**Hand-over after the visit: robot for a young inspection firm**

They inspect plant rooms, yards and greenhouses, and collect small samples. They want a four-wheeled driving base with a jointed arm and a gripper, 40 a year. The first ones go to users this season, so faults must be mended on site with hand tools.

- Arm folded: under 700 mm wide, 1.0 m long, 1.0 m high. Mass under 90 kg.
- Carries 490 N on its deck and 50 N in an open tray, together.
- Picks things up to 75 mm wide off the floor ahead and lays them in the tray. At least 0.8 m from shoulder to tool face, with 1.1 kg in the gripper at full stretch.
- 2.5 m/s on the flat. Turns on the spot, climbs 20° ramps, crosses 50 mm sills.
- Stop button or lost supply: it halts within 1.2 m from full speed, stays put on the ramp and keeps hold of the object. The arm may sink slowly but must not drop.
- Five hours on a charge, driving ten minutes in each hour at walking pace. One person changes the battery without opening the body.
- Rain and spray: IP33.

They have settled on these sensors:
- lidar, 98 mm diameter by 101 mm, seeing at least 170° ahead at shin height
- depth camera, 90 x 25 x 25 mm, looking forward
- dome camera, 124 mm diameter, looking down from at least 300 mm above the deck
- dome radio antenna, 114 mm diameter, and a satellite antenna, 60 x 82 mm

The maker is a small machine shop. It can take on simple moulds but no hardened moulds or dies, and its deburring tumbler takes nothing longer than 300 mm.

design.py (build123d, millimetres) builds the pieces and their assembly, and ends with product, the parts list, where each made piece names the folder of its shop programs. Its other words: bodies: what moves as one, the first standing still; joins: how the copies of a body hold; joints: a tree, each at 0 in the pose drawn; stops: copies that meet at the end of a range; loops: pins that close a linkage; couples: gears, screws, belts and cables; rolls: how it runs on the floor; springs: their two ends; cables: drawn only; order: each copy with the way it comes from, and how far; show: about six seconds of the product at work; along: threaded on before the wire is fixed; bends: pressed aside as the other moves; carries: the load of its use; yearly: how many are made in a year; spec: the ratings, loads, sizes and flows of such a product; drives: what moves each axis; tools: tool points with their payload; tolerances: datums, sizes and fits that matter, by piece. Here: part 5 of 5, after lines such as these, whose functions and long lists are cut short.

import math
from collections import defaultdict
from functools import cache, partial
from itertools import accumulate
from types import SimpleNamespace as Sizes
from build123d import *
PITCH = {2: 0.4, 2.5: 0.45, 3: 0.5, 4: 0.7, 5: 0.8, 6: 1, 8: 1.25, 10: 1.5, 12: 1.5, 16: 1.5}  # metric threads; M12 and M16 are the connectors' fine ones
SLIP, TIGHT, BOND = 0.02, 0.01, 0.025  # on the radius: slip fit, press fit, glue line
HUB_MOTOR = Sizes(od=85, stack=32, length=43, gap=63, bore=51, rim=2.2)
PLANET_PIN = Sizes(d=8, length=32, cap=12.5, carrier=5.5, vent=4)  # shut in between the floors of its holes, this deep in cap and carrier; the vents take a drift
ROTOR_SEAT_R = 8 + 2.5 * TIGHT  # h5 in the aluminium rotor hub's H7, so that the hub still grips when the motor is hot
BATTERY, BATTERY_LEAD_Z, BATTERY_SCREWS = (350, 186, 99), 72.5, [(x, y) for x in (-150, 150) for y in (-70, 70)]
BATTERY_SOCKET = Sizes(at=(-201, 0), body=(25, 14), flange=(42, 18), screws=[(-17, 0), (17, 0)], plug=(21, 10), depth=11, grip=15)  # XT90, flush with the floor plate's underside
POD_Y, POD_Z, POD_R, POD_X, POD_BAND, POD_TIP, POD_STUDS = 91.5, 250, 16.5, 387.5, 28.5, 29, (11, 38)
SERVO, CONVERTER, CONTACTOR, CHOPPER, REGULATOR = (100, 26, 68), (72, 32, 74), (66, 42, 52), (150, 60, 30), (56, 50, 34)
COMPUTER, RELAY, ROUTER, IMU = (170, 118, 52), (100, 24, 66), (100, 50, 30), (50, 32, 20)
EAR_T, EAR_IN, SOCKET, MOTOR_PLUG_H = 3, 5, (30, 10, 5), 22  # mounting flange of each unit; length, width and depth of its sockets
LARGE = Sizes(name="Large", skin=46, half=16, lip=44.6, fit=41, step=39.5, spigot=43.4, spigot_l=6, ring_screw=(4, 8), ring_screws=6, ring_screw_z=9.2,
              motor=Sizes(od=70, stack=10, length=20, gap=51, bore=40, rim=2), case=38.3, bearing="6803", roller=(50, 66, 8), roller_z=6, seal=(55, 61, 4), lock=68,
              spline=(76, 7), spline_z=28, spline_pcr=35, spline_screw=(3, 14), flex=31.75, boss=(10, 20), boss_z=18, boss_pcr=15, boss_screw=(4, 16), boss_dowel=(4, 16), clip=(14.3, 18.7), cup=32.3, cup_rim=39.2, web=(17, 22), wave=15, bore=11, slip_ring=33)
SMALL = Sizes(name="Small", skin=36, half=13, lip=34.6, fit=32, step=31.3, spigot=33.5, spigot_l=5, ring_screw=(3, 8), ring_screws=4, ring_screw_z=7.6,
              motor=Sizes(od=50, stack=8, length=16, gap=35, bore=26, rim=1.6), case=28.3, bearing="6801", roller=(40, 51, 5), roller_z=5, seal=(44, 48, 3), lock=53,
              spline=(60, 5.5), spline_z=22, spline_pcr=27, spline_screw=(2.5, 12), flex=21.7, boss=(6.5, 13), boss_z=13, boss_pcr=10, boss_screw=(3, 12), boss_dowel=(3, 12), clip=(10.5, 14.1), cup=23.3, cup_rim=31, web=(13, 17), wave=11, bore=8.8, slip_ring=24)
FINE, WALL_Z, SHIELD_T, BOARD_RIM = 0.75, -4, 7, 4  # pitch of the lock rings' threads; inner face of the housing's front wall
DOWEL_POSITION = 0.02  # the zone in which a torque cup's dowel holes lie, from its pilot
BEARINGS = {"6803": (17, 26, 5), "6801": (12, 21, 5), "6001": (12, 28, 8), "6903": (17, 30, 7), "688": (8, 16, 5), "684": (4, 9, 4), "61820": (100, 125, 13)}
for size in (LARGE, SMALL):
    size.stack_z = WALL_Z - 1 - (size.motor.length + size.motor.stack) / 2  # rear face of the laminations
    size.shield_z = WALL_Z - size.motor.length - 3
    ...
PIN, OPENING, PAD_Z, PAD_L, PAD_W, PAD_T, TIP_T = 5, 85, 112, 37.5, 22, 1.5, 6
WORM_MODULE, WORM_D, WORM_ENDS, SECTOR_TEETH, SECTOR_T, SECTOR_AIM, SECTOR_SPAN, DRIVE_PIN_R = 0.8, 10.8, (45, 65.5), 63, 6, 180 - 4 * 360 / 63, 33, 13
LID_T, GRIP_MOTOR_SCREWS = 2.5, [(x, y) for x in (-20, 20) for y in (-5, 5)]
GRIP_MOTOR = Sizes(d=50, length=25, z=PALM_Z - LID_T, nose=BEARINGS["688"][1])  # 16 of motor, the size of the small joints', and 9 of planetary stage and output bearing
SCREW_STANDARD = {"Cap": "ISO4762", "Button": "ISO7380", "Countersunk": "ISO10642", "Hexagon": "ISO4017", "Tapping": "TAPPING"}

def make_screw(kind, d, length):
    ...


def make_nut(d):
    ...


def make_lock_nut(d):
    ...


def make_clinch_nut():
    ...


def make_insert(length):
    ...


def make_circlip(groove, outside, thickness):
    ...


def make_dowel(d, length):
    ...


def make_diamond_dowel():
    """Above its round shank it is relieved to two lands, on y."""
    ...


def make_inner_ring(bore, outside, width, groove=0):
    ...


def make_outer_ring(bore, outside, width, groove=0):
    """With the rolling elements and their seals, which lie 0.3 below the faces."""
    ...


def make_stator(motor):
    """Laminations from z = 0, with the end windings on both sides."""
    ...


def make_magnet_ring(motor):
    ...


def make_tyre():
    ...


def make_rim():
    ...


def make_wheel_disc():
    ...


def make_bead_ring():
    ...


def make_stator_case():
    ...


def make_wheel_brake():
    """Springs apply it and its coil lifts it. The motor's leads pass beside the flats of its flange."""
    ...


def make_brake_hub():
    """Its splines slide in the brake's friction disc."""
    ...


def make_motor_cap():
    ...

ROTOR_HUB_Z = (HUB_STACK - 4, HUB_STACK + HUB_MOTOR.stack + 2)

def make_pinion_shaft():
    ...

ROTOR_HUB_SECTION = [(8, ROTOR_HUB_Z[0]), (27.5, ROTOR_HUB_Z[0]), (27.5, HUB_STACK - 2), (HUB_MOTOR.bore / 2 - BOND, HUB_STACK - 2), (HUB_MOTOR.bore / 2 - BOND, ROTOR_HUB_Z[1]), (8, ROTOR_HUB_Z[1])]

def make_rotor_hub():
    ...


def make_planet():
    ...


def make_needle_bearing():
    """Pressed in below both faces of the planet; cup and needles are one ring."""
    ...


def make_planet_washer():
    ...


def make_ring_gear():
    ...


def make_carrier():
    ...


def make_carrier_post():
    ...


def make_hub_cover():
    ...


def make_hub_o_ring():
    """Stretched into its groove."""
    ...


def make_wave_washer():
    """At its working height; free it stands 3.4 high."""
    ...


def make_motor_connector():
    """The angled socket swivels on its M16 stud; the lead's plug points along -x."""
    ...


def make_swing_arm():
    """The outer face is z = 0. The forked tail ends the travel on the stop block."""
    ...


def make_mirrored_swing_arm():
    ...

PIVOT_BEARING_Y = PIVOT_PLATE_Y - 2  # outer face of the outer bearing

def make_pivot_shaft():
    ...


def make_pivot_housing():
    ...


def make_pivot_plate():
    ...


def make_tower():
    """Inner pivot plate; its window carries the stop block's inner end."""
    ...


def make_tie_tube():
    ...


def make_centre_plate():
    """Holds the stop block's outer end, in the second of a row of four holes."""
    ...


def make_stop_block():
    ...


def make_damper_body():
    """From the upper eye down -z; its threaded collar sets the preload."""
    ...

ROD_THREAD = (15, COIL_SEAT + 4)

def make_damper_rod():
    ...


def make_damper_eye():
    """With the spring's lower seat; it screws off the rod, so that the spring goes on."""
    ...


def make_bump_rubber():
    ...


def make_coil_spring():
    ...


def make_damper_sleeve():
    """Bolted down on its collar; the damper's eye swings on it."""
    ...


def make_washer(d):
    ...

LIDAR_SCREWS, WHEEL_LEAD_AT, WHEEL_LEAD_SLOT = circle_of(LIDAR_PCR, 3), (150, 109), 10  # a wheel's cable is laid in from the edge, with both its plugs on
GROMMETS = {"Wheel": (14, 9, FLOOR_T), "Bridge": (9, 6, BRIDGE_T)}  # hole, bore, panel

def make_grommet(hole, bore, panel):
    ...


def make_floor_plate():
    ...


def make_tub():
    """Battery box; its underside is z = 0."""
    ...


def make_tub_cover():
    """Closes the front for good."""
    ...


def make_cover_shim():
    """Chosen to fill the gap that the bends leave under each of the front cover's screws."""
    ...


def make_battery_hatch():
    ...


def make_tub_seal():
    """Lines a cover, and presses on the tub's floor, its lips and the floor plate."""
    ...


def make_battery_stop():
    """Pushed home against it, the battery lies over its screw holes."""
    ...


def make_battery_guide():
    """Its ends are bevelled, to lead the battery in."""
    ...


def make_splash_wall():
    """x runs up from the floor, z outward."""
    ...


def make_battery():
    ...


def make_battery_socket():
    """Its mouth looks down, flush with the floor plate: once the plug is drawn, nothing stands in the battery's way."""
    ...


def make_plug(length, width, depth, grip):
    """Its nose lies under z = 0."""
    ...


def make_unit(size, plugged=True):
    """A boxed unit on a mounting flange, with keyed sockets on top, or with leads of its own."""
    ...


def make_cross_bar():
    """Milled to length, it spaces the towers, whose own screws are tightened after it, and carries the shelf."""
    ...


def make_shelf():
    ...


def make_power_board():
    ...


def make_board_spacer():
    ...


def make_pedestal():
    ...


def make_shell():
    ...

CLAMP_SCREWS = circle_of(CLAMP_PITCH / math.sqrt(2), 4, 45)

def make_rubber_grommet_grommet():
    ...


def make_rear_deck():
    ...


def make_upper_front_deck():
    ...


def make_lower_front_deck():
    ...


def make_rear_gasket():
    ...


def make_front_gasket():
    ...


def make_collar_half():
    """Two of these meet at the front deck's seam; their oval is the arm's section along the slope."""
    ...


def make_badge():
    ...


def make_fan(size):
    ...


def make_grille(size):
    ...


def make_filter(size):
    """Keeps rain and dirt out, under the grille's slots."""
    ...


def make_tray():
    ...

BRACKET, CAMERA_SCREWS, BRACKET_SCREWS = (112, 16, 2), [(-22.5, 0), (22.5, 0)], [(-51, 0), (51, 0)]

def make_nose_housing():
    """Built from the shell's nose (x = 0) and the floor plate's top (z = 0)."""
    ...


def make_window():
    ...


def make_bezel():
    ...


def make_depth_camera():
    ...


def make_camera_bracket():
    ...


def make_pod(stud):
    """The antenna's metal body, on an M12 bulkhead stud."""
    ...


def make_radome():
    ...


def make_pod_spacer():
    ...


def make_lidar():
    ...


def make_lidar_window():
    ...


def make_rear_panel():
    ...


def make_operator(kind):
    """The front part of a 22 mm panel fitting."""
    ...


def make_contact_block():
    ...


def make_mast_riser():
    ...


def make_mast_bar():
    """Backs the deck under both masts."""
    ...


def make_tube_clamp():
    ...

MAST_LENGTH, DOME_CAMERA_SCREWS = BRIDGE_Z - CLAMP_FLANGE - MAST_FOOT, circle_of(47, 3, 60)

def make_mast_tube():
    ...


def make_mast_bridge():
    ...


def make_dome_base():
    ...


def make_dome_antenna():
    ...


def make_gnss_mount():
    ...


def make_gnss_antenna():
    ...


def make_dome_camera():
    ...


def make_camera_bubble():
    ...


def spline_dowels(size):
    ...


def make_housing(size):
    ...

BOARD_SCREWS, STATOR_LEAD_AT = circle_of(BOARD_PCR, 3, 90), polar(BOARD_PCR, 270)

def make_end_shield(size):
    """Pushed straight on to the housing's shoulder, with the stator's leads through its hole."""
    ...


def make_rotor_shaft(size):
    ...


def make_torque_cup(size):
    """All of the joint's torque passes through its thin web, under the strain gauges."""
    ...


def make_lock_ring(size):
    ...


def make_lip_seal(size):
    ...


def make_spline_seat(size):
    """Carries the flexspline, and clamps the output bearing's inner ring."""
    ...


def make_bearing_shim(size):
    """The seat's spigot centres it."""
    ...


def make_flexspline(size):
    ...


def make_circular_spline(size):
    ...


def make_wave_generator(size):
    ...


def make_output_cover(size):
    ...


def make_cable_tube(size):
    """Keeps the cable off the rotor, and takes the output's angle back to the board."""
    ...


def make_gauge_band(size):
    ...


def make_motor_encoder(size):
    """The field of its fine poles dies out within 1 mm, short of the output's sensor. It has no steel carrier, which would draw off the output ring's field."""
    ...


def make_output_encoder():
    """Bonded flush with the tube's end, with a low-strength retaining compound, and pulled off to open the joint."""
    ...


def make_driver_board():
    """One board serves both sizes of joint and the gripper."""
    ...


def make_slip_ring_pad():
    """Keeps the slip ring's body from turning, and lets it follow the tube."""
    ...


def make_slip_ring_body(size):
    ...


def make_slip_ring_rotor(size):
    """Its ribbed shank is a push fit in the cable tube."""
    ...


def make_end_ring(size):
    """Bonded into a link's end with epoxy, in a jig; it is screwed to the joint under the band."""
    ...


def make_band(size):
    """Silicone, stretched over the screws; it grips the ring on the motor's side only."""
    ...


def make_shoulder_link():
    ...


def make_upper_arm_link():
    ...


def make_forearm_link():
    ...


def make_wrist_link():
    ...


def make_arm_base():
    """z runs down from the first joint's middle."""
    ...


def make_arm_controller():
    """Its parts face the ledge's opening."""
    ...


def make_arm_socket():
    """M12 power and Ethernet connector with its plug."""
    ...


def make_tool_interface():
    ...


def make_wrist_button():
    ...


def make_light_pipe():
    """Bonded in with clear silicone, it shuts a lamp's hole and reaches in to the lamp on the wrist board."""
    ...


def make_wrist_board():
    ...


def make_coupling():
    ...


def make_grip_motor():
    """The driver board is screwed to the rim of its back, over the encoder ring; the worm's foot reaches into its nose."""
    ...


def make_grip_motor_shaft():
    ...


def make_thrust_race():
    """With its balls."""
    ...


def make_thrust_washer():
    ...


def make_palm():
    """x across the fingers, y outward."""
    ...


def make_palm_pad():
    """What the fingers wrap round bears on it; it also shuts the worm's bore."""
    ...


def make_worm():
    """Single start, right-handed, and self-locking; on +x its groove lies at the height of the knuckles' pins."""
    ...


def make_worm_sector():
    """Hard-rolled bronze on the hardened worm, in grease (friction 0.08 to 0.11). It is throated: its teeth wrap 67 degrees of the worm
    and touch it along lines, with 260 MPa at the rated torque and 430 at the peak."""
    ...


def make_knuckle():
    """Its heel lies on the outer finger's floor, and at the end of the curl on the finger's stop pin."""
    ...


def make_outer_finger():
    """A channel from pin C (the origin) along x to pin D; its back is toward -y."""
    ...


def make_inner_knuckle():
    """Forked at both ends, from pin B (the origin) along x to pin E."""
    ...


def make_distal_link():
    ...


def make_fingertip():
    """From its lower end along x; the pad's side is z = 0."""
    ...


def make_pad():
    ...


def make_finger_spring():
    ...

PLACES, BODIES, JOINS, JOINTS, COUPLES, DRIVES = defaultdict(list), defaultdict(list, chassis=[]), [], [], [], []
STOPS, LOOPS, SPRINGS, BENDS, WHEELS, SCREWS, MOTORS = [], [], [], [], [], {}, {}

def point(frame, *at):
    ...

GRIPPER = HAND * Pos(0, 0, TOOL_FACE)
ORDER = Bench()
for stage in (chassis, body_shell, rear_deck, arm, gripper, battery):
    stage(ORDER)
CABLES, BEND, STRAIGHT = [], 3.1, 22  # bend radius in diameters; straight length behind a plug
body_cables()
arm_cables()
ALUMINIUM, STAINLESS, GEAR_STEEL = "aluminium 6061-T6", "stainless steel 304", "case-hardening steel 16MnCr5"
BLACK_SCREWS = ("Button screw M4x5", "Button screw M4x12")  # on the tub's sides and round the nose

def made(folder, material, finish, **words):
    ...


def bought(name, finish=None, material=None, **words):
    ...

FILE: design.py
def male(d, z0, z1, pitch=None):
    return [{"male": True, "d": d, "pitch": pitch or PITCH[d], "from": [0, 0, z0], "to": [0, 0, z1]}]


def female(d, z0, z1, spots=((0, 0),), pitch=None):
    return [{"male": False, "d": d, "pitch": pitch or PITCH[d], "from": [*spot, z0], "to": [*spot, z1]} for spot in spots]


def cup_tolerances(size):
    """Datum A is the circular spline's seat, B its pilot."""
    seat, pilot = [0, size.spline_pcr, size.spline_z], [size.spline[0] / 2 + SLIP, 0, size.spline_z + 0.5]
    dowels = [{"at": point(Pos(*spot), 0, 0, size.spline_z - 2), "size": "H7", "position": DOWEL_POSITION} for spot in spline_dowels(size)]
    return {"general": "ISO 2768-mK", "datums": [seat, pilot], "features": dowels}


def rotor_fit(r, band):
    """Datum A is the shoulder on which the rotor hub seats, B the fit itself."""
    fit = [r, 0, sum(ROTOR_HUB_Z) / 2]
    return {"general": "ISO 2768-mK", "datums": [[r + 0.8, 0, ROTOR_HUB_Z[0]], fit], "features": [{"at": fit, "size": band}]}


def placed(name, piece):
    return [at * piece for at in PLACES[name]]


if __name__ == "__main__":
    assembly = Compound(children=[
        *placed("Floor plate", make_floor_plate()),  # Floor plate
        *placed("Wheel grommet", make_grommet(*GROMMETS["Wheel"])),  # Wheel grommet
        *placed("Pedestal", make_pedestal()),  # Pedestal
        *placed("Tub", make_tub()),  # Tub
        *placed("Clinch nut M4", make_clinch_nut()),  # Clinch nut M4
        *placed("Battery", make_battery()),  # Battery
        *placed("Battery guide", make_battery_guide()),  # Battery guide
        *placed("Battery stop", make_battery_stop()),  # Battery stop
        *placed("Battery socket", make_battery_socket()),  # Battery socket
        *placed("Battery plug", make_plug(*BATTERY_SOCKET.plug, BATTERY_SOCKET.depth, BATTERY_SOCKET.grip)),  # Battery plug
        *placed("Battery hatch", make_battery_hatch()),  # Battery hatch
        *placed("Tub cover", make_tub_cover()),  # Tub cover
        *placed("Cover shim", make_cover_shim()),  # Cover shim
        *placed("Tub seal", make_tub_seal()),  # Tub seal
        *placed("Wheel drive", make_unit(SERVO)),  # Wheel drive
        *placed("Motor plug", make_plug(*SOCKET, MOTOR_PLUG_H)),  # Motor plug
        *placed("Brake chopper", make_unit(CHOPPER, plugged=False)),  # Brake chopper
        *placed("Arm converter", make_unit(CONVERTER)),  # Arm converter
        *placed("Computer converter", make_unit(CONVERTER)),  # Computer converter
        *placed("Contactor", make_unit(CONTACTOR)),  # Contactor
        *placed("Board spacer", make_board_spacer()),  # Board spacer
        *placed("Power board", make_power_board()),  # Power board
        *placed("Tower", make_tower()),  # Tower
        *placed("Splash wall", make_splash_wall()),  # Splash wall
        *placed("Bearing 6001 inner", make_inner_ring(*BEARINGS["6001"], groove=1)),  # Bearing 6001 inner
        *placed("Bearing 6001 outer", make_outer_ring(*BEARINGS["6001"], groove=1)),  # Bearing 6001 outer
        *placed("Shelf", make_shelf()),  # Shelf
        *placed("Cross bar", make_cross_bar()),  # Cross bar
        *placed("Computer", make_unit(COMPUTER)),  # Computer
        *placed("Router", make_unit(ROUTER)),  # Router
        *placed("Stop relay", make_unit(RELAY)),  # Stop relay
        *placed("Inertial sensor", make_unit(IMU)),  # Inertial sensor
        *placed("Shunt regulator", make_unit(REGULATOR, plugged=False)),  # Shunt regulator
        *placed("Mirrored swing arm", make_mirrored_swing_arm()),  # Mirrored swing arm
        *placed("Pivot shaft", make_pivot_shaft()),  # Pivot shaft
        *placed("Stator case", make_stator_case()),  # Stator case
        *placed("Wheel bearing inner", make_inner_ring(*BEARINGS["61820"])),  # Wheel bearing inner
        *placed("Wheel bearing outer", make_outer_ring(*BEARINGS["61820"])),  # Wheel bearing outer
        *placed("Hub circlip", make_circlip(96.5, 110, 3)),  # Hub circlip
        *placed("Wave washer", make_wave_washer()),  # Wave washer
        *placed("Wheel brake", make_wheel_brake()),  # Wheel brake
        *placed("Brake hub", make_brake_hub()),  # Brake hub
        *placed("Wheel stator", make_stator(HUB_MOTOR)),  # Wheel stator
        *placed("Pinion shaft", make_pinion_shaft()),  # Pinion shaft
        *placed("Rotor hub", make_rotor_hub()),  # Rotor hub
        *placed("Wheel magnet ring", make_magnet_ring(HUB_MOTOR)),  # Wheel magnet ring
        *placed("Motor cap", make_motor_cap()),  # Motor cap
        *placed("Dowel 8x32", make_dowel(PLANET_PIN.d, PLANET_PIN.length)),  # Dowel 8x32
        *placed("Planet", make_planet()),  # Planet
        *placed("Needle bearing", make_needle_bearing()),  # Needle bearing
        *placed("Planet washer", make_planet_washer()),  # Planet washer
        *placed("Carrier post", make_carrier_post()),  # Carrier post
        *placed("Carrier", make_carrier()),  # Carrier
        *placed("Bearing 6903 inner", make_inner_ring(*BEARINGS["6903"])),  # Bearing 6903 inner
        *placed("Bearing 6903 outer", make_outer_ring(*BEARINGS["6903"])),  # Bearing 6903 outer
        *placed("Rim", make_rim()),  # Rim
        *placed("Tyre", make_tyre()),  # Tyre
        *placed("Bead ring", make_bead_ring()),  # Bead ring
        *placed("Hub cover", make_hub_cover()),  # Hub cover
        *placed("Hub seal", make_hub_o_ring()),  # Hub seal
        *placed("Ring gear", make_ring_gear()),  # Ring gear
        *placed("Wheel disc", make_wheel_disc()),  # Wheel disc
        *placed("Motor connector", make_motor_connector()),  # Motor connector
        *placed("Damper rod", make_damper_rod()),  # Damper rod
        *placed("Damper eye", make_damper_eye()),  # Damper eye
        *placed("Bump rubber", make_bump_rubber()),  # Bump rubber
        *placed("Coil spring", make_coil_spring()),  # Coil spring
        *placed("Damper body", make_damper_body()),  # Damper body
        *placed("Damper sleeve", make_damper_sleeve()),  # Damper sleeve
        *placed("Washer M8", make_washer(8)),  # Washer M8
        *placed("Washer M6", make_washer(6)),  # Washer M6
        *placed("Swing arm", make_swing_arm()),  # Swing arm
        *placed("Tie tube", make_tie_tube()),  # Tie tube
        *placed("Pivot plate", make_pivot_plate()),  # Pivot plate
        *placed("Pivot housing", make_pivot_housing()),  # Pivot housing
        *placed("Nut M10", make_nut(10)),  # Nut M10
        *placed("Centre plate", make_centre_plate()),  # Centre plate
        *placed("Stop block", make_stop_block()),  # Stop block
        *placed("Shell", make_shell()),  # Shell
        *placed("Insert M4x4", make_insert(4)),  # Insert M4x4
        *placed("Insert M4x5", make_insert(5)),  # Insert M4x5
        *placed("Rear gasket", make_rear_gasket()),  # Rear gasket
        *placed("Front gasket", make_front_gasket()),  # Front gasket
        *placed("Badge", make_badge()),  # Badge
        *placed("Rear panel", make_rear_panel()),  # Rear panel
        *placed("Emergency stop", make_operator("stop")),  # Emergency stop
        *placed("Contact block", make_contact_block()),  # Contact block
        *placed("Main switch", make_operator("switch")),  # Main switch
        *placed("Computer button", make_operator("button")),  # Computer button
        *placed("Charging socket", make_operator("socket")),  # Charging socket
        *placed("Panel nut", make_nut(22)),  # Panel nut
        *placed("Data socket", make_operator("socket")),  # Data socket
        *placed("Pod spacer", make_pod_spacer()),  # Pod spacer
        *placed("Rear pod", make_pod(POD_STUDS[1])),  # Rear pod
        *placed("Rear radome", make_radome()),  # Rear radome
        *placed("Bulkhead nut", make_nut(12)),  # Bulkhead nut
        *placed("Lidar", make_lidar()),  # Lidar
        *placed("Lidar window", make_lidar_window()),  # Lidar window
        *placed("Nose housing", make_nose_housing()),  # Nose housing
        *placed("Depth camera", make_depth_camera()),  # Depth camera
        *placed("Camera bracket", make_camera_bracket()),  # Camera bracket
        *placed("Window", make_window()),  # Window
        *placed("Bezel", make_bezel()),  # Bezel
        *placed("Front pod", make_pod(POD_STUDS[0])),  # Front pod
        *placed("Front radome", make_radome()),  # Front radome
        *placed("Rear deck", make_rear_deck()),  # Rear deck
        *placed("Mast grommet", make_rubber_grommet_grommet()),  # Mast grommet
        *placed("Grille 60", make_grille(60)),  # Grille 60
        *placed("Filter 60", make_filter(60)),  # Filter 60
        *placed("Fan 60", make_fan(60)),  # Fan 60
        *placed("Mast bar", make_mast_bar()),  # Mast bar
        *placed("Mast riser", make_mast_riser()),  # Mast riser
        *placed("Tube clamp", make_tube_clamp()),  # Tube clamp
        *placed("Mast tube", make_mast_tube()),  # Mast tube
        *placed("Lock nut M6", make_lock_nut(6)),  # Lock nut M6
        *placed("Tray", make_tray()),  # Tray
        *placed("Mast bridge", make_mast_bridge()),  # Mast bridge
        *placed("Bridge grommet", make_grommet(*GROMMETS["Bridge"])),  # Bridge grommet
        *placed("Dome camera", make_dome_camera()),  # Dome camera
        *placed("Camera bubble", make_camera_bubble()),  # Camera bubble
        *placed("Dome base", make_dome_base()),  # Dome base
        *placed("Dome antenna", make_dome_antenna()),  # Dome antenna
        *placed("Lock nut M5", make_lock_nut(5)),  # Lock nut M5
        *placed("Antenna mount", make_gnss_mount()),  # Antenna mount
        *placed("Satellite antenna", make_gnss_antenna()),  # Satellite antenna
        *placed("Large housing", make_housing(LARGE)),  # Large housing
        *placed("Bearing 6803 inner", make_inner_ring(*BEARINGS["6803"])),  # Bearing 6803 inner
        *placed("Bearing 6803 outer", make_outer_ring(*BEARINGS["6803"])),  # Bearing 6803 outer
        *placed("Large stator", make_stator(LARGE.motor)),  # Large stator
        *placed("Large rotor shaft", make_rotor_shaft(LARGE)),  # Large rotor shaft
        *placed("Large magnet ring", make_magnet_ring(LARGE.motor)),  # Large magnet ring
        *placed("Large end shield", make_end_shield(LARGE)),  # Large end shield
        *placed("Large motor encoder", make_motor_encoder(LARGE)),  # Large motor encoder
        *placed("Large torque cup", make_torque_cup(LARGE)),  # Large torque cup
        *placed("Diamond dowel 3x10", make_diamond_dowel()),  # Diamond dowel 3x10
        *placed("Large gauge band", make_gauge_band(LARGE)),  # Large gauge band
        *placed("Large roller bearing inner", make_inner_ring(*LARGE.roller)),  # Large roller bearing inner
        *placed("Large roller bearing outer", make_outer_ring(*LARGE.roller)),  # Large roller bearing outer
        *placed("Large lock ring", make_lock_ring(LARGE)),  # Large lock ring
        *placed("Large lip seal", make_lip_seal(LARGE)),  # Large lip seal
        *placed("Dowel 4x16", make_dowel(4, 16)),  # Dowel 4x16
        *placed("Large bearing shim", make_bearing_shim(LARGE)),  # Large bearing shim
        *placed("Large spline seat", make_spline_seat(LARGE)),  # Large spline seat
        *placed("Large flexspline", make_flexspline(LARGE)),  # Large flexspline
        *placed("Large circular spline", make_circular_spline(LARGE)),  # Large circular spline
        *placed("Large wave generator", make_wave_generator(LARGE)),  # Large wave generator
        *placed("Large circlip", make_circlip(*LARGE.clip, 1)),  # Large circlip
        *placed("Large output cover", make_output_cover(LARGE)),  # Large output cover
        *placed("Large cable tube", make_cable_tube(LARGE)),  # Large cable tube
        *placed("Output encoder", make_output_encoder()),  # Output encoder
        *placed("Driver board", make_driver_board()),  # Driver board
        *placed("Slip ring body", make_slip_ring_body(LARGE)),  # Slip ring body
        *placed("Slip ring rotor", make_slip_ring_rotor(LARGE)),  # Slip ring rotor
        *placed("Short slip ring body", make_slip_ring_body(SMALL)),  # Short slip ring body
        *placed("Short slip ring rotor", make_slip_ring_rotor(SMALL)),  # Short slip ring rotor
        *placed("Slip ring pad", make_slip_ring_pad()),  # Slip ring pad
        *placed("Arm base", make_arm_base()),  # Arm base
        *placed("Arm controller", make_arm_controller()),  # Arm controller
        *placed("Arm socket", make_arm_socket()),  # Arm socket
        *placed("Upper front deck", make_upper_front_deck()),  # Upper front deck
        *placed("Grille 40", make_grille(40)),  # Grille 40
        *placed("Filter 40", make_filter(40)),  # Filter 40
        *placed("Fan 40", make_fan(40)),  # Fan 40
        *placed("Lower front deck", make_lower_front_deck()),  # Lower front deck
        *placed("Collar half", make_collar_half()),  # Collar half
        *placed("Shoulder link", make_shoulder_link()),  # Shoulder link
        *placed("Large end ring", make_end_ring(LARGE)),  # Large end ring
        *placed("Large band", make_band(LARGE)),  # Large band
        *placed("Upper arm link", make_upper_arm_link()),  # Upper arm link
        *placed("Forearm link", make_forearm_link()),  # Forearm link
        *placed("Small end ring", make_end_ring(SMALL)),  # Small end ring
        *placed("Small housing", make_housing(SMALL)),  # Small housing
        *placed("Bearing 6801 inner", make_inner_ring(*BEARINGS["6801"])),  # Bearing 6801 inner
        *placed("Bearing 6801 outer", make_outer_ring(*BEARINGS["6801"])),  # Bearing 6801 outer
        *placed("Small stator", make_stator(SMALL.motor)),  # Small stator
        *placed("Small rotor shaft", make_rotor_shaft(SMALL)),  # Small rotor shaft
        *placed("Small magnet ring", make_magnet_ring(SMALL.motor)),  # Small magnet ring
        *placed("Small end shield", make_end_shield(SMALL)),  # Small end shield
        *placed("Small motor encoder", make_motor_encoder(SMALL)),  # Small motor encoder
        *placed("Small torque cup", make_torque_cup(SMALL)),  # Small torque cup
        *placed("Small gauge band", make_gauge_band(SMALL)),  # Small gauge band
        *placed("Small roller bearing inner", make_inner_ring(*SMALL.roller)),  # Small roller bearing inner
        *placed("Small roller bearing outer", make_outer_ring(*SMALL.roller)),  # Small roller bearing outer
        *placed("Small lock ring", make_lock_ring(SMALL)),  # Small lock ring
        *placed("Small lip seal", make_lip_seal(SMALL)),  # Small lip seal
        *placed("Dowel 3x12", make_dowel(3, 12)),  # Dowel 3x12
        *placed("Small bearing shim", make_bearing_shim(SMALL)),  # Small bearing shim
        *placed("Small spline seat", make_spline_seat(SMALL)),  # Small spline seat
        *placed("Small flexspline", make_flexspline(SMALL)),  # Small flexspline
        *placed("Small circular spline", make_circular_spline(SMALL)),  # Small circular spline
        *placed("Small wave generator", make_wave_generator(SMALL)),  # Small wave generator
        *placed("Small circlip", make_circlip(*SMALL.clip, 1)),  # Small circlip
        *placed("Small output cover", make_output_cover(SMALL)),  # Small output cover
        *placed("Small cable tube", make_cable_tube(SMALL)),  # Small cable tube
        *placed("Wrist link", make_wrist_link()),  # Wrist link
        *placed("Small band", make_band(SMALL)),  # Small band
        *placed("Tool interface", make_tool_interface()),  # Tool interface
        *placed("Wrist board", make_wrist_board()),  # Wrist board
        *placed("Wrist button", make_wrist_button()),  # Wrist button
        *placed("Light pipe", make_light_pipe()),  # Light pipe
        *placed("Palm", make_palm()),  # Palm
        *placed("Palm pad", make_palm_pad()),  # Palm pad
        *placed("Bearing 684 inner", make_inner_ring(*BEARINGS["684"])),  # Bearing 684 inner
        *placed("Bearing 684 outer", make_outer_ring(*BEARINGS["684"])),  # Bearing 684 outer
        *placed("Thrust washer", make_thrust_washer()),  # Thrust washer
        *placed("Thrust race", make_thrust_race()),  # Thrust race
        *placed("Worm sector", make_worm_sector()),  # Worm sector
        *placed("Finger spring", make_finger_spring()),  # Finger spring
        *placed("Knuckle", make_knuckle()),  # Knuckle
        *placed("Dowel 4x12", make_dowel(4, 12)),  # Dowel 4x12
        *placed("Outer finger", make_outer_finger()),  # Outer finger
        *placed("Dowel 5x26", make_dowel(5, 26)),  # Dowel 5x26
        *placed("Dowel 3x26", make_dowel(3, 26)),  # Dowel 3x26
        *placed("Distal link", make_distal_link()),  # Distal link
        *placed("Fingertip", make_fingertip()),  # Fingertip
        *placed("Pad", make_pad()),  # Pad
        *placed("Inner knuckle", make_inner_knuckle()),  # Inner knuckle
        *placed("Dowel 5x22", make_dowel(5, 22)),  # Dowel 5x22
        *placed("Dowel 5x28", make_dowel(5, 28)),  # Dowel 5x28
        *placed("Dowel 5x12", make_dowel(5, 12)),  # Dowel 5x12
        *placed("Worm", make_worm()),  # Worm
        *placed("Bearing 688 inner", make_inner_ring(*BEARINGS["688"])),  # Bearing 688 inner
        *placed("Bearing 688 outer", make_outer_ring(*BEARINGS["688"])),  # Bearing 688 outer
        *placed("Coupling", make_coupling()),  # Coupling
        *placed("Grip motor", make_grip_motor()),  # Grip motor
        *placed("Grip motor shaft", make_grip_motor_shaft()),  # Grip motor shaft
        *placed("Button screw M4x10", make_screw("Button", 4, 10)),  # Button screw M4x10
        *placed("Button screw M4x12", make_screw("Button", 4, 12)),  # Button screw M4x12
        *placed("Button screw M4x5", make_screw("Button", 4, 5)),  # Button screw M4x5
        *placed("Button screw M4x8", make_screw("Button", 4, 8)),  # Button screw M4x8
        *placed("Button screw M5x10", make_screw("Button", 5, 10)),  # Button screw M5x10
        *placed("Button screw M5x25", make_screw("Button", 5, 25)),  # Button screw M5x25
        *placed("Button screw M5x45", make_screw("Button", 5, 45)),  # Button screw M5x45
        *placed("Button screw M5x55", make_screw("Button", 5, 55)),  # Button screw M5x55
        *placed("Button screw M6x30", make_screw("Button", 6, 30)),  # Button screw M6x30
        *placed("Cap screw M2.5x6", make_screw("Cap", 2.5, 6)),  # Cap screw M2.5x6
        *placed("Cap screw M3x12", make_screw("Cap", 3, 12)),  # Cap screw M3x12
        *placed("Cap screw M3x20", make_screw("Cap", 3, 20)),  # Cap screw M3x20
        *placed("Cap screw M3x5", make_screw("Cap", 3, 5)),  # Cap screw M3x5
        *placed("Cap screw M3x8", make_screw("Cap", 3, 8)),  # Cap screw M3x8
        *placed("Cap screw M4x10", make_screw("Cap", 4, 10)),  # Cap screw M4x10
        *placed("Cap screw M4x16", make_screw("Cap", 4, 16)),  # Cap screw M4x16
        *placed("Cap screw M4x20", make_screw("Cap", 4, 20)),  # Cap screw M4x20
        *placed("Cap screw M4x25", make_screw("Cap", 4, 25)),  # Cap screw M4x25
        *placed("Cap screw M4x30", make_screw("Cap", 4, 30)),  # Cap screw M4x30
        *placed("Cap screw M4x8", make_screw("Cap", 4, 8)),  # Cap screw M4x8
        *placed("Cap screw M5x12", make_screw("Cap", 5, 12)),  # Cap screw M5x12
        *placed("Cap screw M5x14", make_screw("Cap", 5, 14)),  # Cap screw M5x14
        *placed("Cap screw M6x16", make_screw("Cap", 6, 16)),  # Cap screw M6x16
        *placed("Cap screw M6x20", make_screw("Cap", 6, 20)),  # Cap screw M6x20
        *placed("Cap screw M6x65", make_screw("Cap", 6, 65)),  # Cap screw M6x65
        *placed("Countersunk screw M2.5x12", make_screw("Countersunk", 2.5, 12)),  # Countersunk screw M2.5x12
        *placed("Countersunk screw M2.5x6", make_screw("Countersunk", 2.5, 6)),  # Countersunk screw M2.5x6
        *placed("Countersunk screw M3x14", make_screw("Countersunk", 3, 14)),  # Countersunk screw M3x14
        *placed("Countersunk screw M3x8", make_screw("Countersunk", 3, 8)),  # Countersunk screw M3x8
        *placed("Countersunk screw M4x12", make_screw("Countersunk", 4, 12)),  # Countersunk screw M4x12
        *placed("Countersunk screw M4x16", make_screw("Countersunk", 4, 16)),  # Countersunk screw M4x16
        *placed("Countersunk screw M4x8", make_screw("Countersunk", 4, 8)),  # Countersunk screw M4x8
        *placed("Countersunk screw M6x35", make_screw("Countersunk", 6, 35)),  # Countersunk screw M6x35
        *placed("Hexagon screw M4x10", make_screw("Hexagon", 4, 10)),  # Hexagon screw M4x10
        *placed("Hexagon screw M6x20", make_screw("Hexagon", 6, 20)),  # Hexagon screw M6x20
        *placed("Hexagon screw M8x35", make_screw("Hexagon", 8, 35)),  # Hexagon screw M8x35
        *placed("Tapping screw 2.2x9.5", make_screw("Tapping", 2.2, 9.5)),  # Tapping screw 2.2x9.5
        *placed("Tapping screw 2.9x13", make_screw("Tapping", 2.9, 13)),  # Tapping screw 2.9x13
        *placed("Tapping screw 2.9x19", make_screw("Tapping", 2.9, 19)),  # Tapping screw 2.9x19
        *placed("Tapping screw 2.9x25", make_screw("Tapping", 2.9, 25)),  # Tapping screw 2.9x25
        *placed("Tapping screw 2.9x9.5", make_screw("Tapping", 2.9, 9.5)),  # Tapping screw 2.9x9.5
    ])

product = {
    "name": "Four-wheeled base with seven-axis arm",
    "yearly": 40,
    "pieces": {
        "Floor plate": made("floor_plate", ALUMINIUM, "aluminium"),
        "Wheel grommet": bought("split rubber grommet for a 14 mm hole, 14 x 9, 5 mm panel", "black rubber", "rubber EPDM", grams=1),
        "Pedestal": made("pedestal", ALUMINIUM, "aluminium"),
        "Tub": made("tub", STAINLESS, "stainless steel"),
        "Clinch nut M4": bought("CLINCH M4"),
        "Battery": bought("lithium iron phosphate battery 48 V 20 Ah, 45 A, with handle, lead, management board, 60 A fuse and thermistor", "#27406b plastic", "ABS", grams=11500, threads=female(5, 0, 10, BATTERY_SCREWS)),
        "Battery guide": made("battery_guide", "PA12", "black plastic"),
        "Battery stop": made("battery_stop", ALUMINIUM, "aluminium"),
        "Battery socket": bought("XT90 panel socket, 90 A", "yellow plastic", "PA6", grams=14),
        "Battery plug": bought("XT90 plug, 90 A, on the battery's lead", "yellow plastic", "PA6", grams=9),
        "Battery hatch": made("battery_hatch", STAINLESS, "stainless steel"),
        "Tub seal": made("tub_seal", "foam", "black rubber"),
        "Tub cover": made("tub_cover", STAINLESS, "stainless steel"),
        "Cover shim": bought("shim ring 4.5 x 10, from a set of 0.1 to 1 thick", "stainless steel", "stainless steel", grams=0.25),
        "Wheel drive": bought("brushless servo drive 48 V, 20 A, 40 A peak, CAN, two-channel safe torque off, brake output with a supply input of its own", "aluminium", "aluminium", grams=300),
        "Motor plug": bought("keyed latching plug, 3 x 20 A and 7 signal contacts", "black plastic", "PA6", grams=18),
        "Brake chopper": bought("brake chopper 60 V with resistor 2.2 ohm, 100 W, 1.6 kW peak, with lead", "aluminium", "aluminium", grams=350),
        "Arm converter": bought("DC converter 48 V to 24 V 300 W, with enable input", "aluminium", "aluminium", grams=420),
        "Computer converter": bought("DC converter 48 V to 12 V 150 W", "aluminium", "aluminium", grams=380),
        "Contactor": bought("contactor 48 V 100 A, 12 V coil with suppressor, mirror contact", "black plastic", "ABS", grams=300),
        "Board spacer": bought("spacer sleeve 3.2 x 6 x 6", "white plastic", "PA6", grams=0.2),
        "Power board": made("power_board", "FR4", "green"),
        "Tower": made("tower", ALUMINIUM, "black paint"),
        "Splash wall": made("splash_wall", "aluminium 5052-H32", "black paint"),
        "Bearing 6001 inner": bought("BEARING 6001"),
        "Bearing 6001 outer": bought("BEARING 6001"),
        "Shelf": made("shelf", "aluminium 5052-H32", "aluminium"),
        "Cross bar": made("cross_bar", ALUMINIUM, "aluminium"),
        "Computer": bought("fanless computer 12 V 45 W with CAN", "dark grey paint", "aluminium", grams=1300),
        "Router": bought("wireless router with satellite receiver 12 V 7 W", "aluminium", "aluminium", grams=250),
        "Stop relay": bought("two-channel emergency stop relay 12 V, feedback loop, five safety contacts 6 A, of which four close 0.3 s after the first", "yellow plastic", "ABS", grams=190),
        "Inertial sensor": bought("inertial sensor 5 V USB", "red plastic", "ABS", grams=40),
        "Shunt regulator": bought("shunt regulator 27 V with brake resistor, 50 W, 300 W peak", "aluminium", "aluminium", grams=150),
        "Mirrored swing arm": made("mirrored_swing_arm", ALUMINIUM, "black paint"),
        "Pivot shaft": made("pivot_shaft", "stainless steel 303", "stainless steel", threads=male(10, PIVOT_BEARING_Y + 0.5, PIVOT_BEARING_Y + 10)),
        "Stator case": made("stator_case", ALUMINIUM, "aluminium"),
        "Wheel bearing inner": bought("thin section bearing 100 x 125 x 13, radial, sealed, 18.3 kN", "steel", "steel", grams=110),
        "Wheel bearing outer": bought("thin section bearing 100 x 125 x 13, radial, sealed, 18.3 kN", "steel", "steel", grams=200),
        "Hub circlip": bought("external circlip DIN 471 100 x 3", "blackened steel", "spring steel", grams=50),
        "Wave washer": bought("bearing preload wave washer 27.6 x 23 x 0.3, 40 N at 1.4", "steel", "spring steel", grams=0.4, flexible=True),
        "Wheel brake": bought("spring-applied brake 71 x 19, 3 N m, 48 V 10 W", "blackened steel", "steel", grams=400),
        "Brake hub": bought("spring-applied brake 71 x 19, 3 N m, 48 V 10 W", "steel", "steel", grams=40),
        "Wheel stator": bought("frameless torque motor 85 x 32, bore 51, 3.4 N m, Hall sensors, 48 V 500 W", "copper", "steel", grams=620),

        "Pinion shaft": made("pinion_shaft", GEAR_STEEL, "steel"),
        "Rotor hub": made("rotor_hub", ALUMINIUM, "aluminium"),
        "Wheel magnet ring": bought("frameless torque motor 85 x 32, bore 51, 3.4 N m, Hall sensors, 48 V 500 W", "steel", "steel", grams=250),
        "Motor cap": made("motor_cap", ALUMINIUM, "aluminium"),
        "Dowel 8x32": bought("hardened and ground pin 8 h6 x 32", "steel", "bearing steel 100Cr6", grams=12.6),
        "Planet": made("planet", GEAR_STEEL, "steel"),
        "Needle bearing": bought("caged needle bush, size HK0810: bore 8, outside 12, width 10, 3.7 kN", "steel", "steel", grams=3),
        "Planet washer": bought("hardened thrust washer AS0821, 8 x 21 x 1", "steel", "bearing steel 100Cr6", grams=2.3),
        "Carrier post": made("carrier_post", ALUMINIUM, "aluminium"),
        "Carrier": made("carrier", ALUMINIUM, "aluminium"),
        "Bearing 6903 inner": bought("BEARING 6903"),
        "Bearing 6903 outer": bought("BEARING 6903"),
        "Rim": made("rim", ALUMINIUM, "aluminium"),
        "Tyre": bought("chevron tyre 235 x 136, foam filled", "#2e2f2c rubber", "rubber NR", grams=1600),
        "Bead ring": made("bead_ring", STAINLESS, "stainless steel"),
        "Hub cover": made("hub_cover", ALUMINIUM, "aluminium"),
        "Hub seal": bought("ORING 120x2"),
        "Ring gear": made("ring_gear", "alloy steel 42CrMo4", "steel"),
        "Wheel disc": made("wheel_disc", STAINLESS, "stainless steel"),
        "Motor connector": bought("angled motor connector M16, 3 x 20 A and 7 signal contacts, IP67, with plug", "chrome", "brass", grams=70, threads=male(16, 0, -8)),
        "Damper rod": bought("coil-over oil damper, 165 eye to eye, 25 stroke, preload collar, screw-off eye", "blackened steel", "steel", grams=35, threads=male(8, *ROD_THREAD)),
        "Damper eye": bought("coil-over oil damper, 165 eye to eye, 25 stroke, preload collar, screw-off eye", "blackened steel", "steel", grams=40, threads=female(8, ROD_THREAD[1], ROD_THREAD[0] - 2)),
        "Bump rubber": bought("damper bump rubber 16 x 12.5, for an 8 mm rod", "black rubber", "rubber NR", grams=2),
        "Coil spring": made("coil_spring", "spring steel", "blackened steel"),
        "Damper body": bought("coil-over oil damper, 165 eye to eye, 25 stroke, preload collar, screw-off eye", "blackened steel", "steel", grams=150),
        "Damper sleeve": made("damper_sleeve", "stainless steel 303", "stainless steel"),
        "Washer M8": bought("ISO7089 M8"),
        "Washer M6": {**bought("ISO7089 M6"), "finish": "blackened steel"},
        "Swing arm": made("swing_arm", ALUMINIUM, "black paint"),
        "Tie tube": made("tie_tube", ALUMINIUM, "aluminium"),
        "Pivot plate": made("pivot_plate", ALUMINIUM, "aluminium"),
        "Pivot housing": made("pivot_housing", ALUMINIUM, "aluminium"),
        "Nut M10": bought("ISO4032 M10"),
        "Centre plate": made("centre_plate", ALUMINIUM, "black paint"),
        "Stop block": made("stop_block", "acetal (POM)", "black plastic"),
        "Shell": made("shell", "PA6", "#1d1d1e plastic"),
        "Insert M4x4": bought("INSERT M4x4"),
        "Insert M4x5": bought("INSERT M4x5"),
        "Rear gasket": made("rear_gasket", "foam", "black rubber"),
        "Front gasket": made("front_gasket", "foam", "black rubber"),
        "Badge": made("badge", STAINLESS, "stainless steel"),
        "Rear panel": made("rear_panel", ALUMINIUM, "aluminium"),
        "Emergency stop": bought("emergency stop button 22 mm, 40 mm head, twist release", "red plastic", "PA6", grams=35, threads=male(22, 0, -20, 1.5)),
        "Contact block": bought("two-pole contact block with fixing ring M22", "black plastic", "PA6", grams=30, threads=female(22, 0, 16, pitch=1.5)),
        "Main switch": bought("rotary main switch 22 mm", "black plastic", "PA6", grams=30, threads=male(22, 0, -20, 1.5)),
        "Computer button": bought("push button 22 mm", "green plastic", "PA6", grams=20, threads=male(22, 0, -20, 1.5)),
        "Charging socket": bought("charging socket 22 mm, 3 poles, 58 V 10 A", "chrome", "PA6", grams=30, threads=male(22, 0, -20, 1.5)),
        "Panel nut": bought("panel nut M22 x 1.5", "black plastic", "PA6", grams=3, threads=female(22, 0, 4, pitch=1.5)),
        "Data socket": bought("Ethernet and 12 V socket 22 mm", "black plastic", "PA6", grams=20, threads=male(22, 0, -20, 1.5)),
        "Pod spacer": made("pod_spacer", "acetal (POM)", "black plastic"),
        "Rear pod": bought("pod antenna 33, M12 bulkhead stud 38", "aluminium", "aluminium", grams=55, threads=male(12, 0, -POD_STUDS[1])),
        "Rear radome": bought("pod antenna 33, M12 bulkhead stud 38", "#2b2c2e plastic", "ABS", grams=12),
        "Bulkhead nut": bought("panel nut M12 x 1.5", "brass", "brass", grams=3, threads=female(12, 0, 4)),
        "Lidar": bought("16-beam lidar 98 x 101, 12 V 12 W", "aluminium", "aluminium", grams=900, threads=female(4, 0, -9, LIDAR_SCREWS)),
        "Lidar window": bought("16-beam lidar 98 x 101, 12 V 12 W", "#0b0b0c plastic", "PC", grams=80),
        "Nose housing": made("nose_housing", "PA12", "#33332f plastic"),
        "Depth camera": bought("stereo depth camera 90 x 25 x 25, USB 5 V 2 W", "dark grey paint", "aluminium", grams=72, threads=female(3, 0, 4, CAMERA_SCREWS)),
        "Camera bracket": made("camera_bracket", ALUMINIUM, "aluminium"),
        "Window": made("window", "acrylic", "clear"),
        "Bezel": made("bezel", ALUMINIUM, "black paint"),
        "Front pod": bought("pod antenna 33, M12 bulkhead stud 11", "aluminium", "aluminium", grams=55, threads=male(12, 0, -POD_STUDS[0])),
        "Front radome": bought("pod antenna 33, M12 bulkhead stud 11", "#2b2c2e plastic", "ABS", grams=12),
        "Rear deck": made("rear_deck", STAINLESS, "stainless steel"),
        "Mast grommet": bought("rubber grommet for a 16 mm hole, 16 x 12, 2 mm panel", "black rubber", "rubber", grams=1.44, flexible=True),
        "Grille 60": made("grille_60", "PA12", "black plastic"),
        "Filter 60": bought("self-adhesive water-repellent fan filter 56 x 3, IP54", "black rubber", "foam", grams=0.5),
        "Fan 60": bought("axial fan 60 x 60 x 15, 12 V 2 W", "black plastic", "PBT-GF30", grams=45),
        "Mast bar": made("mast_bar", ALUMINIUM, "aluminium"),
        "Mast riser": made("mast_riser", "PA12", "#33332f plastic"),
        "Tube clamp": bought("flanged tube clamp for 30 tube", "#1f2021 plastic", "PA6-GF30", grams=75),
        "Mast tube": bought("woven carbon fibre tube 30 x 27, 368 long", "#202020 plastic", "carbon fibre", grams=76),
        "Lock nut M6": bought("ISO7040 M6"),
        "Tray": made("tray", "PA12", "#33332f plastic"),
        "Mast bridge": made("mast_bridge", ALUMINIUM, "aluminium"),
        "Bridge grommet": bought("rubber grommet for a 9 mm hole, 9 x 6, 4 mm panel", "black rubber", "rubber EPDM", grams=1),
        "Dome camera": bought("dome camera 124, 12 V 4 W", "white plastic", "ABS", grams=330, threads=female(4, 0, -8, DOME_CAMERA_SCREWS)),
        "Camera bubble": bought("dome camera 124, 12 V 4 W", "#2a2826 plastic", "PC", grams=30),
        "Dome base": made("dome_base", "PA12", "#33332f plastic"),
        "Dome antenna": bought("dome radio antenna 114", "#141415 plastic", "ABS", grams=260, threads=female(5, 0, 10, CLAMP_SCREWS)),
        "Lock nut M5": bought("ISO7040 M5"),
        "Antenna mount": made("antenna_mount", "PA12", "#33332f plastic"),
        "Satellite antenna": bought("satellite patch antenna 60 x 82", "black plastic", "ABS", grams=170),
        "Large housing": made("large_housing", ALUMINIUM, "aluminium"),
        "Bearing 6803 inner": bought("BEARING 6803"),
        "Bearing 6803 outer": bought("BEARING 6803"),
        "Large stator": bought("frameless torque motor 70 x 10, bore 40, 0.75 N m, 24 V", "copper", "steel", grams=150),
        "Large rotor shaft": made("large_rotor_shaft", "aluminium 7075-T6", "aluminium"),
        "Large magnet ring": bought("frameless torque motor 70 x 10, bore 40, 0.75 N m, 24 V", "steel", "steel", grams=65),
        "Large end shield": made("large_end_shield", ALUMINIUM, "aluminium"),
        "Large motor encoder": bought("multipole encoder ring 26, 72 poles of 1 mm, bore 16, nylon-bonded NdFeB", "black plastic", "PA6", grams=5),
        "Large torque cup": made("large_torque_cup", "aluminium 7075-T6", "aluminium", threads=female(LARGE.lock, 1, LARGE.roller_z - 1.1, pitch=FINE)),
        "Diamond dowel 3x10": bought("hardened diamond locating pin 3 m6 x 10, straight, lands 0.8", "steel", "bearing steel 100Cr6", grams=0.45),
        "Large gauge band": bought("full-bridge torque strain gauge on flexible circuit, with amplifier and pulse-width output, 210 long", "#c8862a plastic", "PET", grams=1, flexible=True),
        "Large roller bearing inner": bought("crossed roller bearing 50 x 66 x 8", "steel", "steel", grams=30),
        "Large roller bearing outer": bought("crossed roller bearing 50 x 66 x 8", "steel", "steel", grams=54),
        "Large lock ring": made("large_lock_ring", "stainless steel 303", "stainless steel", threads=male(LARGE.lock, 1, LARGE.roller_z, FINE)),
        "Large lip seal": bought("lip seal 55 x 61 x 4", "black rubber", "rubber NBR", grams=2),
        "Dowel 4x16": bought("ISO2338 4x16"),
        "Large spline seat": made("large_spline_seat", ALUMINIUM, "aluminium"),
        "Large flexspline": bought("strain wave reducer, flat cup component set 25, ring turned to 76, 100 to 1, 47 N m, 110 N m peak", "steel", "steel", grams=42),
        "Large circular spline": bought("strain wave reducer, flat cup component set 25, ring turned to 76, 100 to 1, 47 N m, 110 N m peak", "steel", "steel", grams=70),
        "Large wave generator": bought("strain wave reducer, flat cup component set 25, ring turned to 76, 100 to 1, 47 N m, 110 N m peak", "steel", "steel", grams=80),
        "Large circlip": bought("external circlip DIN 471 15 x 1", "blackened steel", "spring steel", grams=0.7),
        "Large output cover": made("large_output_cover", ALUMINIUM, "aluminium"),
        "Large cable tube": made("large_cable_tube", STAINLESS, "stainless steel"),
        "Output encoder": bought("two-pole encoder ring 14 x 1.5, bore 8, sintered NdFeB N45SH, nickel-plated", "steel", "steel", grams=1.2),
        "Driver board": made("driver_board", "FR4", "green"),
        "Slip ring body": bought("capsule slip ring 12.4 x 33, 18 rings of 2 A, with leads and plugs", "black plastic", "PBT-GF30", grams=9),
        "Slip ring rotor": bought("capsule slip ring 12.4 x 33, 18 rings of 2 A, with leads and plugs", "black plastic", "PBT-GF30", grams=4),
        "Short slip ring body": bought("capsule slip ring 12.4 x 24, 12 rings of 2 A, with leads and plugs", "black plastic", "PBT-GF30", grams=7),
        "Short slip ring rotor": bought("capsule slip ring 12.4 x 24, 12 rings of 2 A, with leads and plugs", "black plastic", "PBT-GF30", grams=3),
        "Slip ring pad": bought("self-adhesive silicone ring 12.4 x 7.4 x 1.5", "black rubber", "silicone", grams=0.1),
        "Arm base": made("arm_base", ALUMINIUM, "white paint"),
        "Arm controller": bought("controller module 76, 24 V 6 W, Ethernet to CAN, electronic fuse 8 A (12 A for 1 s)", "green plastic", "FR4", grams=60),
        "Arm socket": bought("M12 connector, 24 V 12 A and Ethernet, with plug", "chrome", "brass", grams=35, threads=male(12, 0, -9)),
        "Upper front deck": made("upper_front_deck", STAINLESS, "stainless steel"),
        "Grille 40": made("grille_40", "PA12", "black plastic"),
        "Filter 40": bought("self-adhesive water-repellent fan filter 36 x 3, IP54", "black rubber", "foam", grams=0.5),
        "Fan 40": bought("axial fan 40 x 40 x 10, 12 V 1 W", "black plastic", "PBT-GF30", grams=15),
        "Lower front deck": made("lower_front_deck", STAINLESS, "stainless steel"),
        "Collar half": made("collar_half", "foam", "black rubber"),
        "Shoulder link": made("shoulder_link", "aluminium A356", "white paint"),
        "Large end ring": made("large_end_ring", ALUMINIUM, "aluminium"),
        "Large band": made("large_band", "silicone", "white plastic"),
        "Upper arm link": made("upper_arm_link", "aluminium A356", "white paint"),
        "Forearm link": made("forearm_link", "aluminium A356", "white paint"),
        "Small end ring": made("small_end_ring", ALUMINIUM, "aluminium"),
        "Small housing": made("small_housing", ALUMINIUM, "aluminium"),
        "Bearing 6801 inner": bought("BEARING 6801"),
        "Bearing 6801 outer": bought("BEARING 6801"),
        "Small stator": bought("frameless torque motor 50 x 8, bore 26, 0.25 N m, 24 V", "copper", "steel", grams=62),
        "Small rotor shaft": made("small_rotor_shaft", "aluminium 7075-T6", "aluminium"),
        "Small magnet ring": bought("frameless torque motor 50 x 8, bore 26, 0.25 N m, 24 V", "steel", "steel", grams=32),
        "Small end shield": made("small_end_shield", ALUMINIUM, "aluminium"),
        "Small motor encoder": bought("multipole encoder ring 26, 72 poles of 1 mm, bore 11, nylon-bonded NdFeB", "black plastic", "PA6", grams=5),
        "Small torque cup": made("small_torque_cup", "aluminium 7075-T6", "aluminium", threads=female(SMALL.lock, 1, SMALL.roller_z - 1.1, pitch=FINE)),
        "Small gauge band": bought("full-bridge torque strain gauge on flexible circuit, with amplifier and pulse-width output, 155 long", "#c8862a plastic", "PET", grams=1, flexible=True),
        "Small roller bearing inner": bought("crossed roller bearing 40 x 51 x 5", "steel", "steel", grams=10),
        "Small roller bearing outer": bought("crossed roller bearing 40 x 51 x 5", "steel", "steel", grams=17),
        "Small lock ring": made("small_lock_ring", "stainless steel 303", "stainless steel", threads=male(SMALL.lock, 1, SMALL.roller_z, FINE)),
        "Small lip seal": bought("lip seal 44 x 48 x 3", "black rubber", "rubber NBR", grams=1),
        "Dowel 3x12": bought("ISO2338 3x12"),
        "Small spline seat": made("small_spline_seat", ALUMINIUM, "aluminium"),
        "Small flexspline": bought("strain wave reducer, flat cup component set 17, 100 to 1, 16 N m", "steel", "steel", grams=20),
        "Small circular spline": bought("strain wave reducer, flat cup component set 17, 100 to 1, 16 N m", "steel", "steel", grams=48),
        "Small wave generator": bought("strain wave reducer, flat cup component set 17, 100 to 1, 16 N m", "steel", "steel", grams=32),
        "Small circlip": bought("external circlip DIN 471 11 x 1", "blackened steel", "spring steel", grams=0.4),
        "Small output cover": made("small_output_cover", ALUMINIUM, "aluminium"),
        "Small cable tube": made("small_cable_tube", STAINLESS, "stainless steel"),
        "Wrist link": made("wrist_link", "aluminium A356", "white paint"),
        "Small band": made("small_band", "silicone", "white plastic"),
        "Tool interface": made("tool_interface", ALUMINIUM, "white paint"),
        "Wrist board": made("wrist_board", "FR4", "green"),
        "Wrist button": bought("sealed push button M10", "light grey plastic", "PA6", grams=3, threads=male(10, 0, -10, FINE)),
        "Light pipe": bought("panel light pipe 3 x 12.5 with head", "clear", "PC", grams=0.1),
        "Palm": made("palm", ALUMINIUM, "black paint"),
        "Palm pad": made("palm_pad", ALUMINIUM, "aluminium"),
        "Bearing 684 inner": bought("BEARING 684"),
        "Bearing 684 outer": bought("BEARING 684"),
        "Thrust washer": bought("miniature thrust ball bearing F6-12M, 6 x 12 x 4.5, 2.2 kN", "steel", "bearing steel 100Cr6", grams=0.7),
        "Thrust race": bought("miniature thrust ball bearing F6-12M, 6 x 12 x 4.5, 2.2 kN", "steel", "bearing steel 100Cr6", grams=1.5),
        "Worm sector": made("worm_sector", "phosphor bronze", "bronze"),
        "Finger spring": bought("torsion spring 0.9 x 8.1, 4.5 turns, 1.1 N mm a degree, free angle 45 degrees from fitted", "steel", "spring steel", grams=0.7, flexible=True),
        "Knuckle": made("knuckle", "aluminium 7075-T6", "aluminium"),
        "Dowel 4x12": bought("ISO2338 4x12"),
        "Outer finger": made("outer_finger", ALUMINIUM, "black paint"),
        "Dowel 5x26": bought("ISO2338 5x26"),
        "Dowel 3x26": bought("ISO2338 3x26"),
        "Distal link": made("distal_link", ALUMINIUM, "aluminium"),
        "Fingertip": made("fingertip", ALUMINIUM, "black paint"),
        "Pad": made("pad", "silicone", "black rubber"),
        "Inner knuckle": made("inner_knuckle", ALUMINIUM, "dark grey paint"),
        "Dowel 5x22": bought("ISO2338 5x22"),
        "Dowel 5x28": bought("ISO2338 5x28"),
        "Dowel 5x12": bought("ISO2338 5x12"),
        "Worm": made("worm", "steel C45", "steel"),
        "Bearing 688 inner": bought("BEARING 688"),
        "Bearing 688 outer": bought("BEARING 688"),
        "Coupling": made("coupling", ALUMINIUM, "black paint"),
        "Grip motor": bought("flat brushless gear motor 50 x 25, 5 to 1, 24 V 40 W, 900 rpm, 0.4 N m, 1.1 N m peak, encoder ring at the back", "steel", "steel", grams=190,
                             threads=female(3, 0, -6.5, GRIP_MOTOR_SCREWS) + female(2.5, -GRIP_MOTOR.length, 5.5 - GRIP_MOTOR.length, BOARD_SCREWS)),
        "Grip motor shaft": bought("flat brushless gear motor 50 x 25, 5 to 1, 24 V 40 W, 900 rpm, 0.4 N m, 1.1 N m peak, encoder ring at the back", "steel", "steel", grams=1.2),
        "Large bearing shim": bought("shim ring 50 x 53, from a set of 0.06 to 0.5 thick in steps of 0.02", "stainless steel", "stainless steel", grams=0.37),
        "Small bearing shim": bought("shim ring 40 x 43, from a set of 0.06 to 0.5 thick in steps of 0.02", "stainless steel", "stainless steel", grams=0.3),
        **{name: {**bought(f"{SCREW_STANDARD[kind]} {name.split()[-1]}"), "finish": "stainless steel" if kind in ("Button", "Hexagon") and name not in BLACK_SCREWS else "blackened steel"} for name, (kind, *_) in SCREWS.items()},
    },
    # The pilot centres a circular spline, and two diamond dowels clock it; their holes are placed from the pilot, so that both lands bear.
    "tolerances": {**{f"{size.name} torque cup": cup_tolerances(size) for size in (LARGE, SMALL)},
                   "Rotor hub": rotor_fit(ROTOR_HUB_SECTION[0][0], "H7"), "Pinion shaft": rotor_fit(ROTOR_SEAT_R, "h5")},
    "bodies": BODIES,
    "joins": JOINS,
    "joints": JOINTS,
    "stops": STOPS,
    "loops": LOOPS,
    "couples": COUPLES,
    "springs": SPRINGS,
    "bends": BENDS,
    "drives": DRIVES,
    "rolls": {"along": [1, 0, 0], "wheels": WHEELS},
    "tools": [{"on": "Tool interface-1", "at": point(GRIPPER, 0, 0, PAD_Z + PAD_L / 2), "payload_kg": 1.1}],  # 2 kg at full reach, less the gripper
    "carries": [{"on": ["Tray-1"], "newtons": 50}, {"on": ["Rear deck-1"], "newtons": 490}],
    # Every screw in a tapped hole of metal, every ring thread and the pivots' nuts take medium thread locker.
    # Rails. 48 V, 45 A steady and 58 A for 10 s: battery (own 60 A fuse and cut-off), its lead of 2 x 10 mm2 and XT90 plug, the socket in the floor, 2 x 10 mm2 to the power board; the charging socket feeds it through 10 A.
    #   48 V drive bus: through two contactors in series and a blade fuse each to four wheel drives (20 A), the arm converter (10 A) and the brake chopper (30 A). The first contactor closes on a 10 ohm
    #     precharge resistor (5 A), the second bridges it 0.3 s later. Each drive draws 9 A steady and 12 A for 10 s at most, and turns that into up to 32 A of phase current.
    #     From 60 V the chopper burns what the wheels give back when the battery is full or cut off: 425 J from 2.5 m/s.
    #   48 V, 5 A: through the main switch to the computer converter and, by a safety contact of the stop relay, to the four wheel brakes (0.8 A).
    #   24 V, 4 A steady and 12 A peak: arm converter, shunt regulator (it burns what the arm gives back, from 27 V), arm socket, arm controller with its 8 A electronic fuse,
    #     then from board to board on 0.5 mm2 cores through every joint's tube. The endless joints pass it on 7 + 7 (large) or 4 + 4 (small) slip rings, beside two each for CAN and gauge.
    #   24 V, 2.2 A steady and 4.6 A at most: wrist board, 5 A slow fuse, and a soldered lead that plugs into the gripper's board, which turns that into up to 5.8 A of phase current.
    #   12 V, 12 A: computer converter to computer, router, stop relay with both contactors' coils, and four fans; the router feeds lidar and dome camera, USB the depth camera and inertial sensor.
    # Wheel motors, Hall sensors and brakes: each its wheel drive, by one cable (3 x 2.5 and 7 x 0.25 mm2) with a plug at each end; CAN runs from the computer through all four drives.
    #   Each board has a socket in and a socket on. The onward lead belongs to its joint: its crimped contacts go through the tube before their housing clicks on, and it reaches 60 out of the next link, to be plugged there.
    # Arm motors: three leads each to the joint's driver board, which reads both encoder rings across an air gap and the gauge's amplifier by its flat tail.
    # No arm joint has a friction brake: unless its bridge is enabled, three MOSFETs on each driver board join the windings through 1 ohm each, and the loaded arm sinks at under 30 degrees a second.
    # Stop button: two channels to the stop relay. Its five contacts cut the first contactor; the second, with the arm converter's enable; safe torque off A and B of all drives; and the brakes' 48 V, so that their springs apply them.
    #   The main switch does the same, since it takes the relay's supply. Both contactors' mirror contacts lie in the relay's feedback loop: after a weld the computer can't reset it. Antennas: coax to the router.
    "cables": CABLES,
    "order": ORDER,
    "show": [{"move": {"roll": 300}, "seconds": 1},
             {"move": {"shoulder": 123, "elbow": -67, "wrist pitch": -10, "tool roll": 90}, "seconds": 1.5},
             {"move": {"grip": 40 * SECTOR_TEETH, "left curl": 0, "right curl": 0}, "seconds": 0.5},
             {"move": {"shoulder": 20, "elbow": -30, "wrist pitch": 20, "upper arm roll": 25, "forearm roll": -25}, "seconds": 1.2},
             {"move": {"base": 182, "shoulder": 30, "elbow": -18, "wrist pitch": 25, "upper arm roll": 0, "forearm roll": 0, "tool roll": 0}, "seconds": 1.4},
             {"move": {"shoulder": 48, "elbow": -7, "wrist pitch": -14}, "seconds": 0.6},
             {"move": {"grip": 0, "left curl": 0, "right curl": 0}, "seconds": 0.4}],
    "spec": {"grams": 80000, "volts": 48, "run_hours": 5, "ip": 33},  # base 68 kg, arm 8.2, gripper 0.9, masts and sensors estimated
}
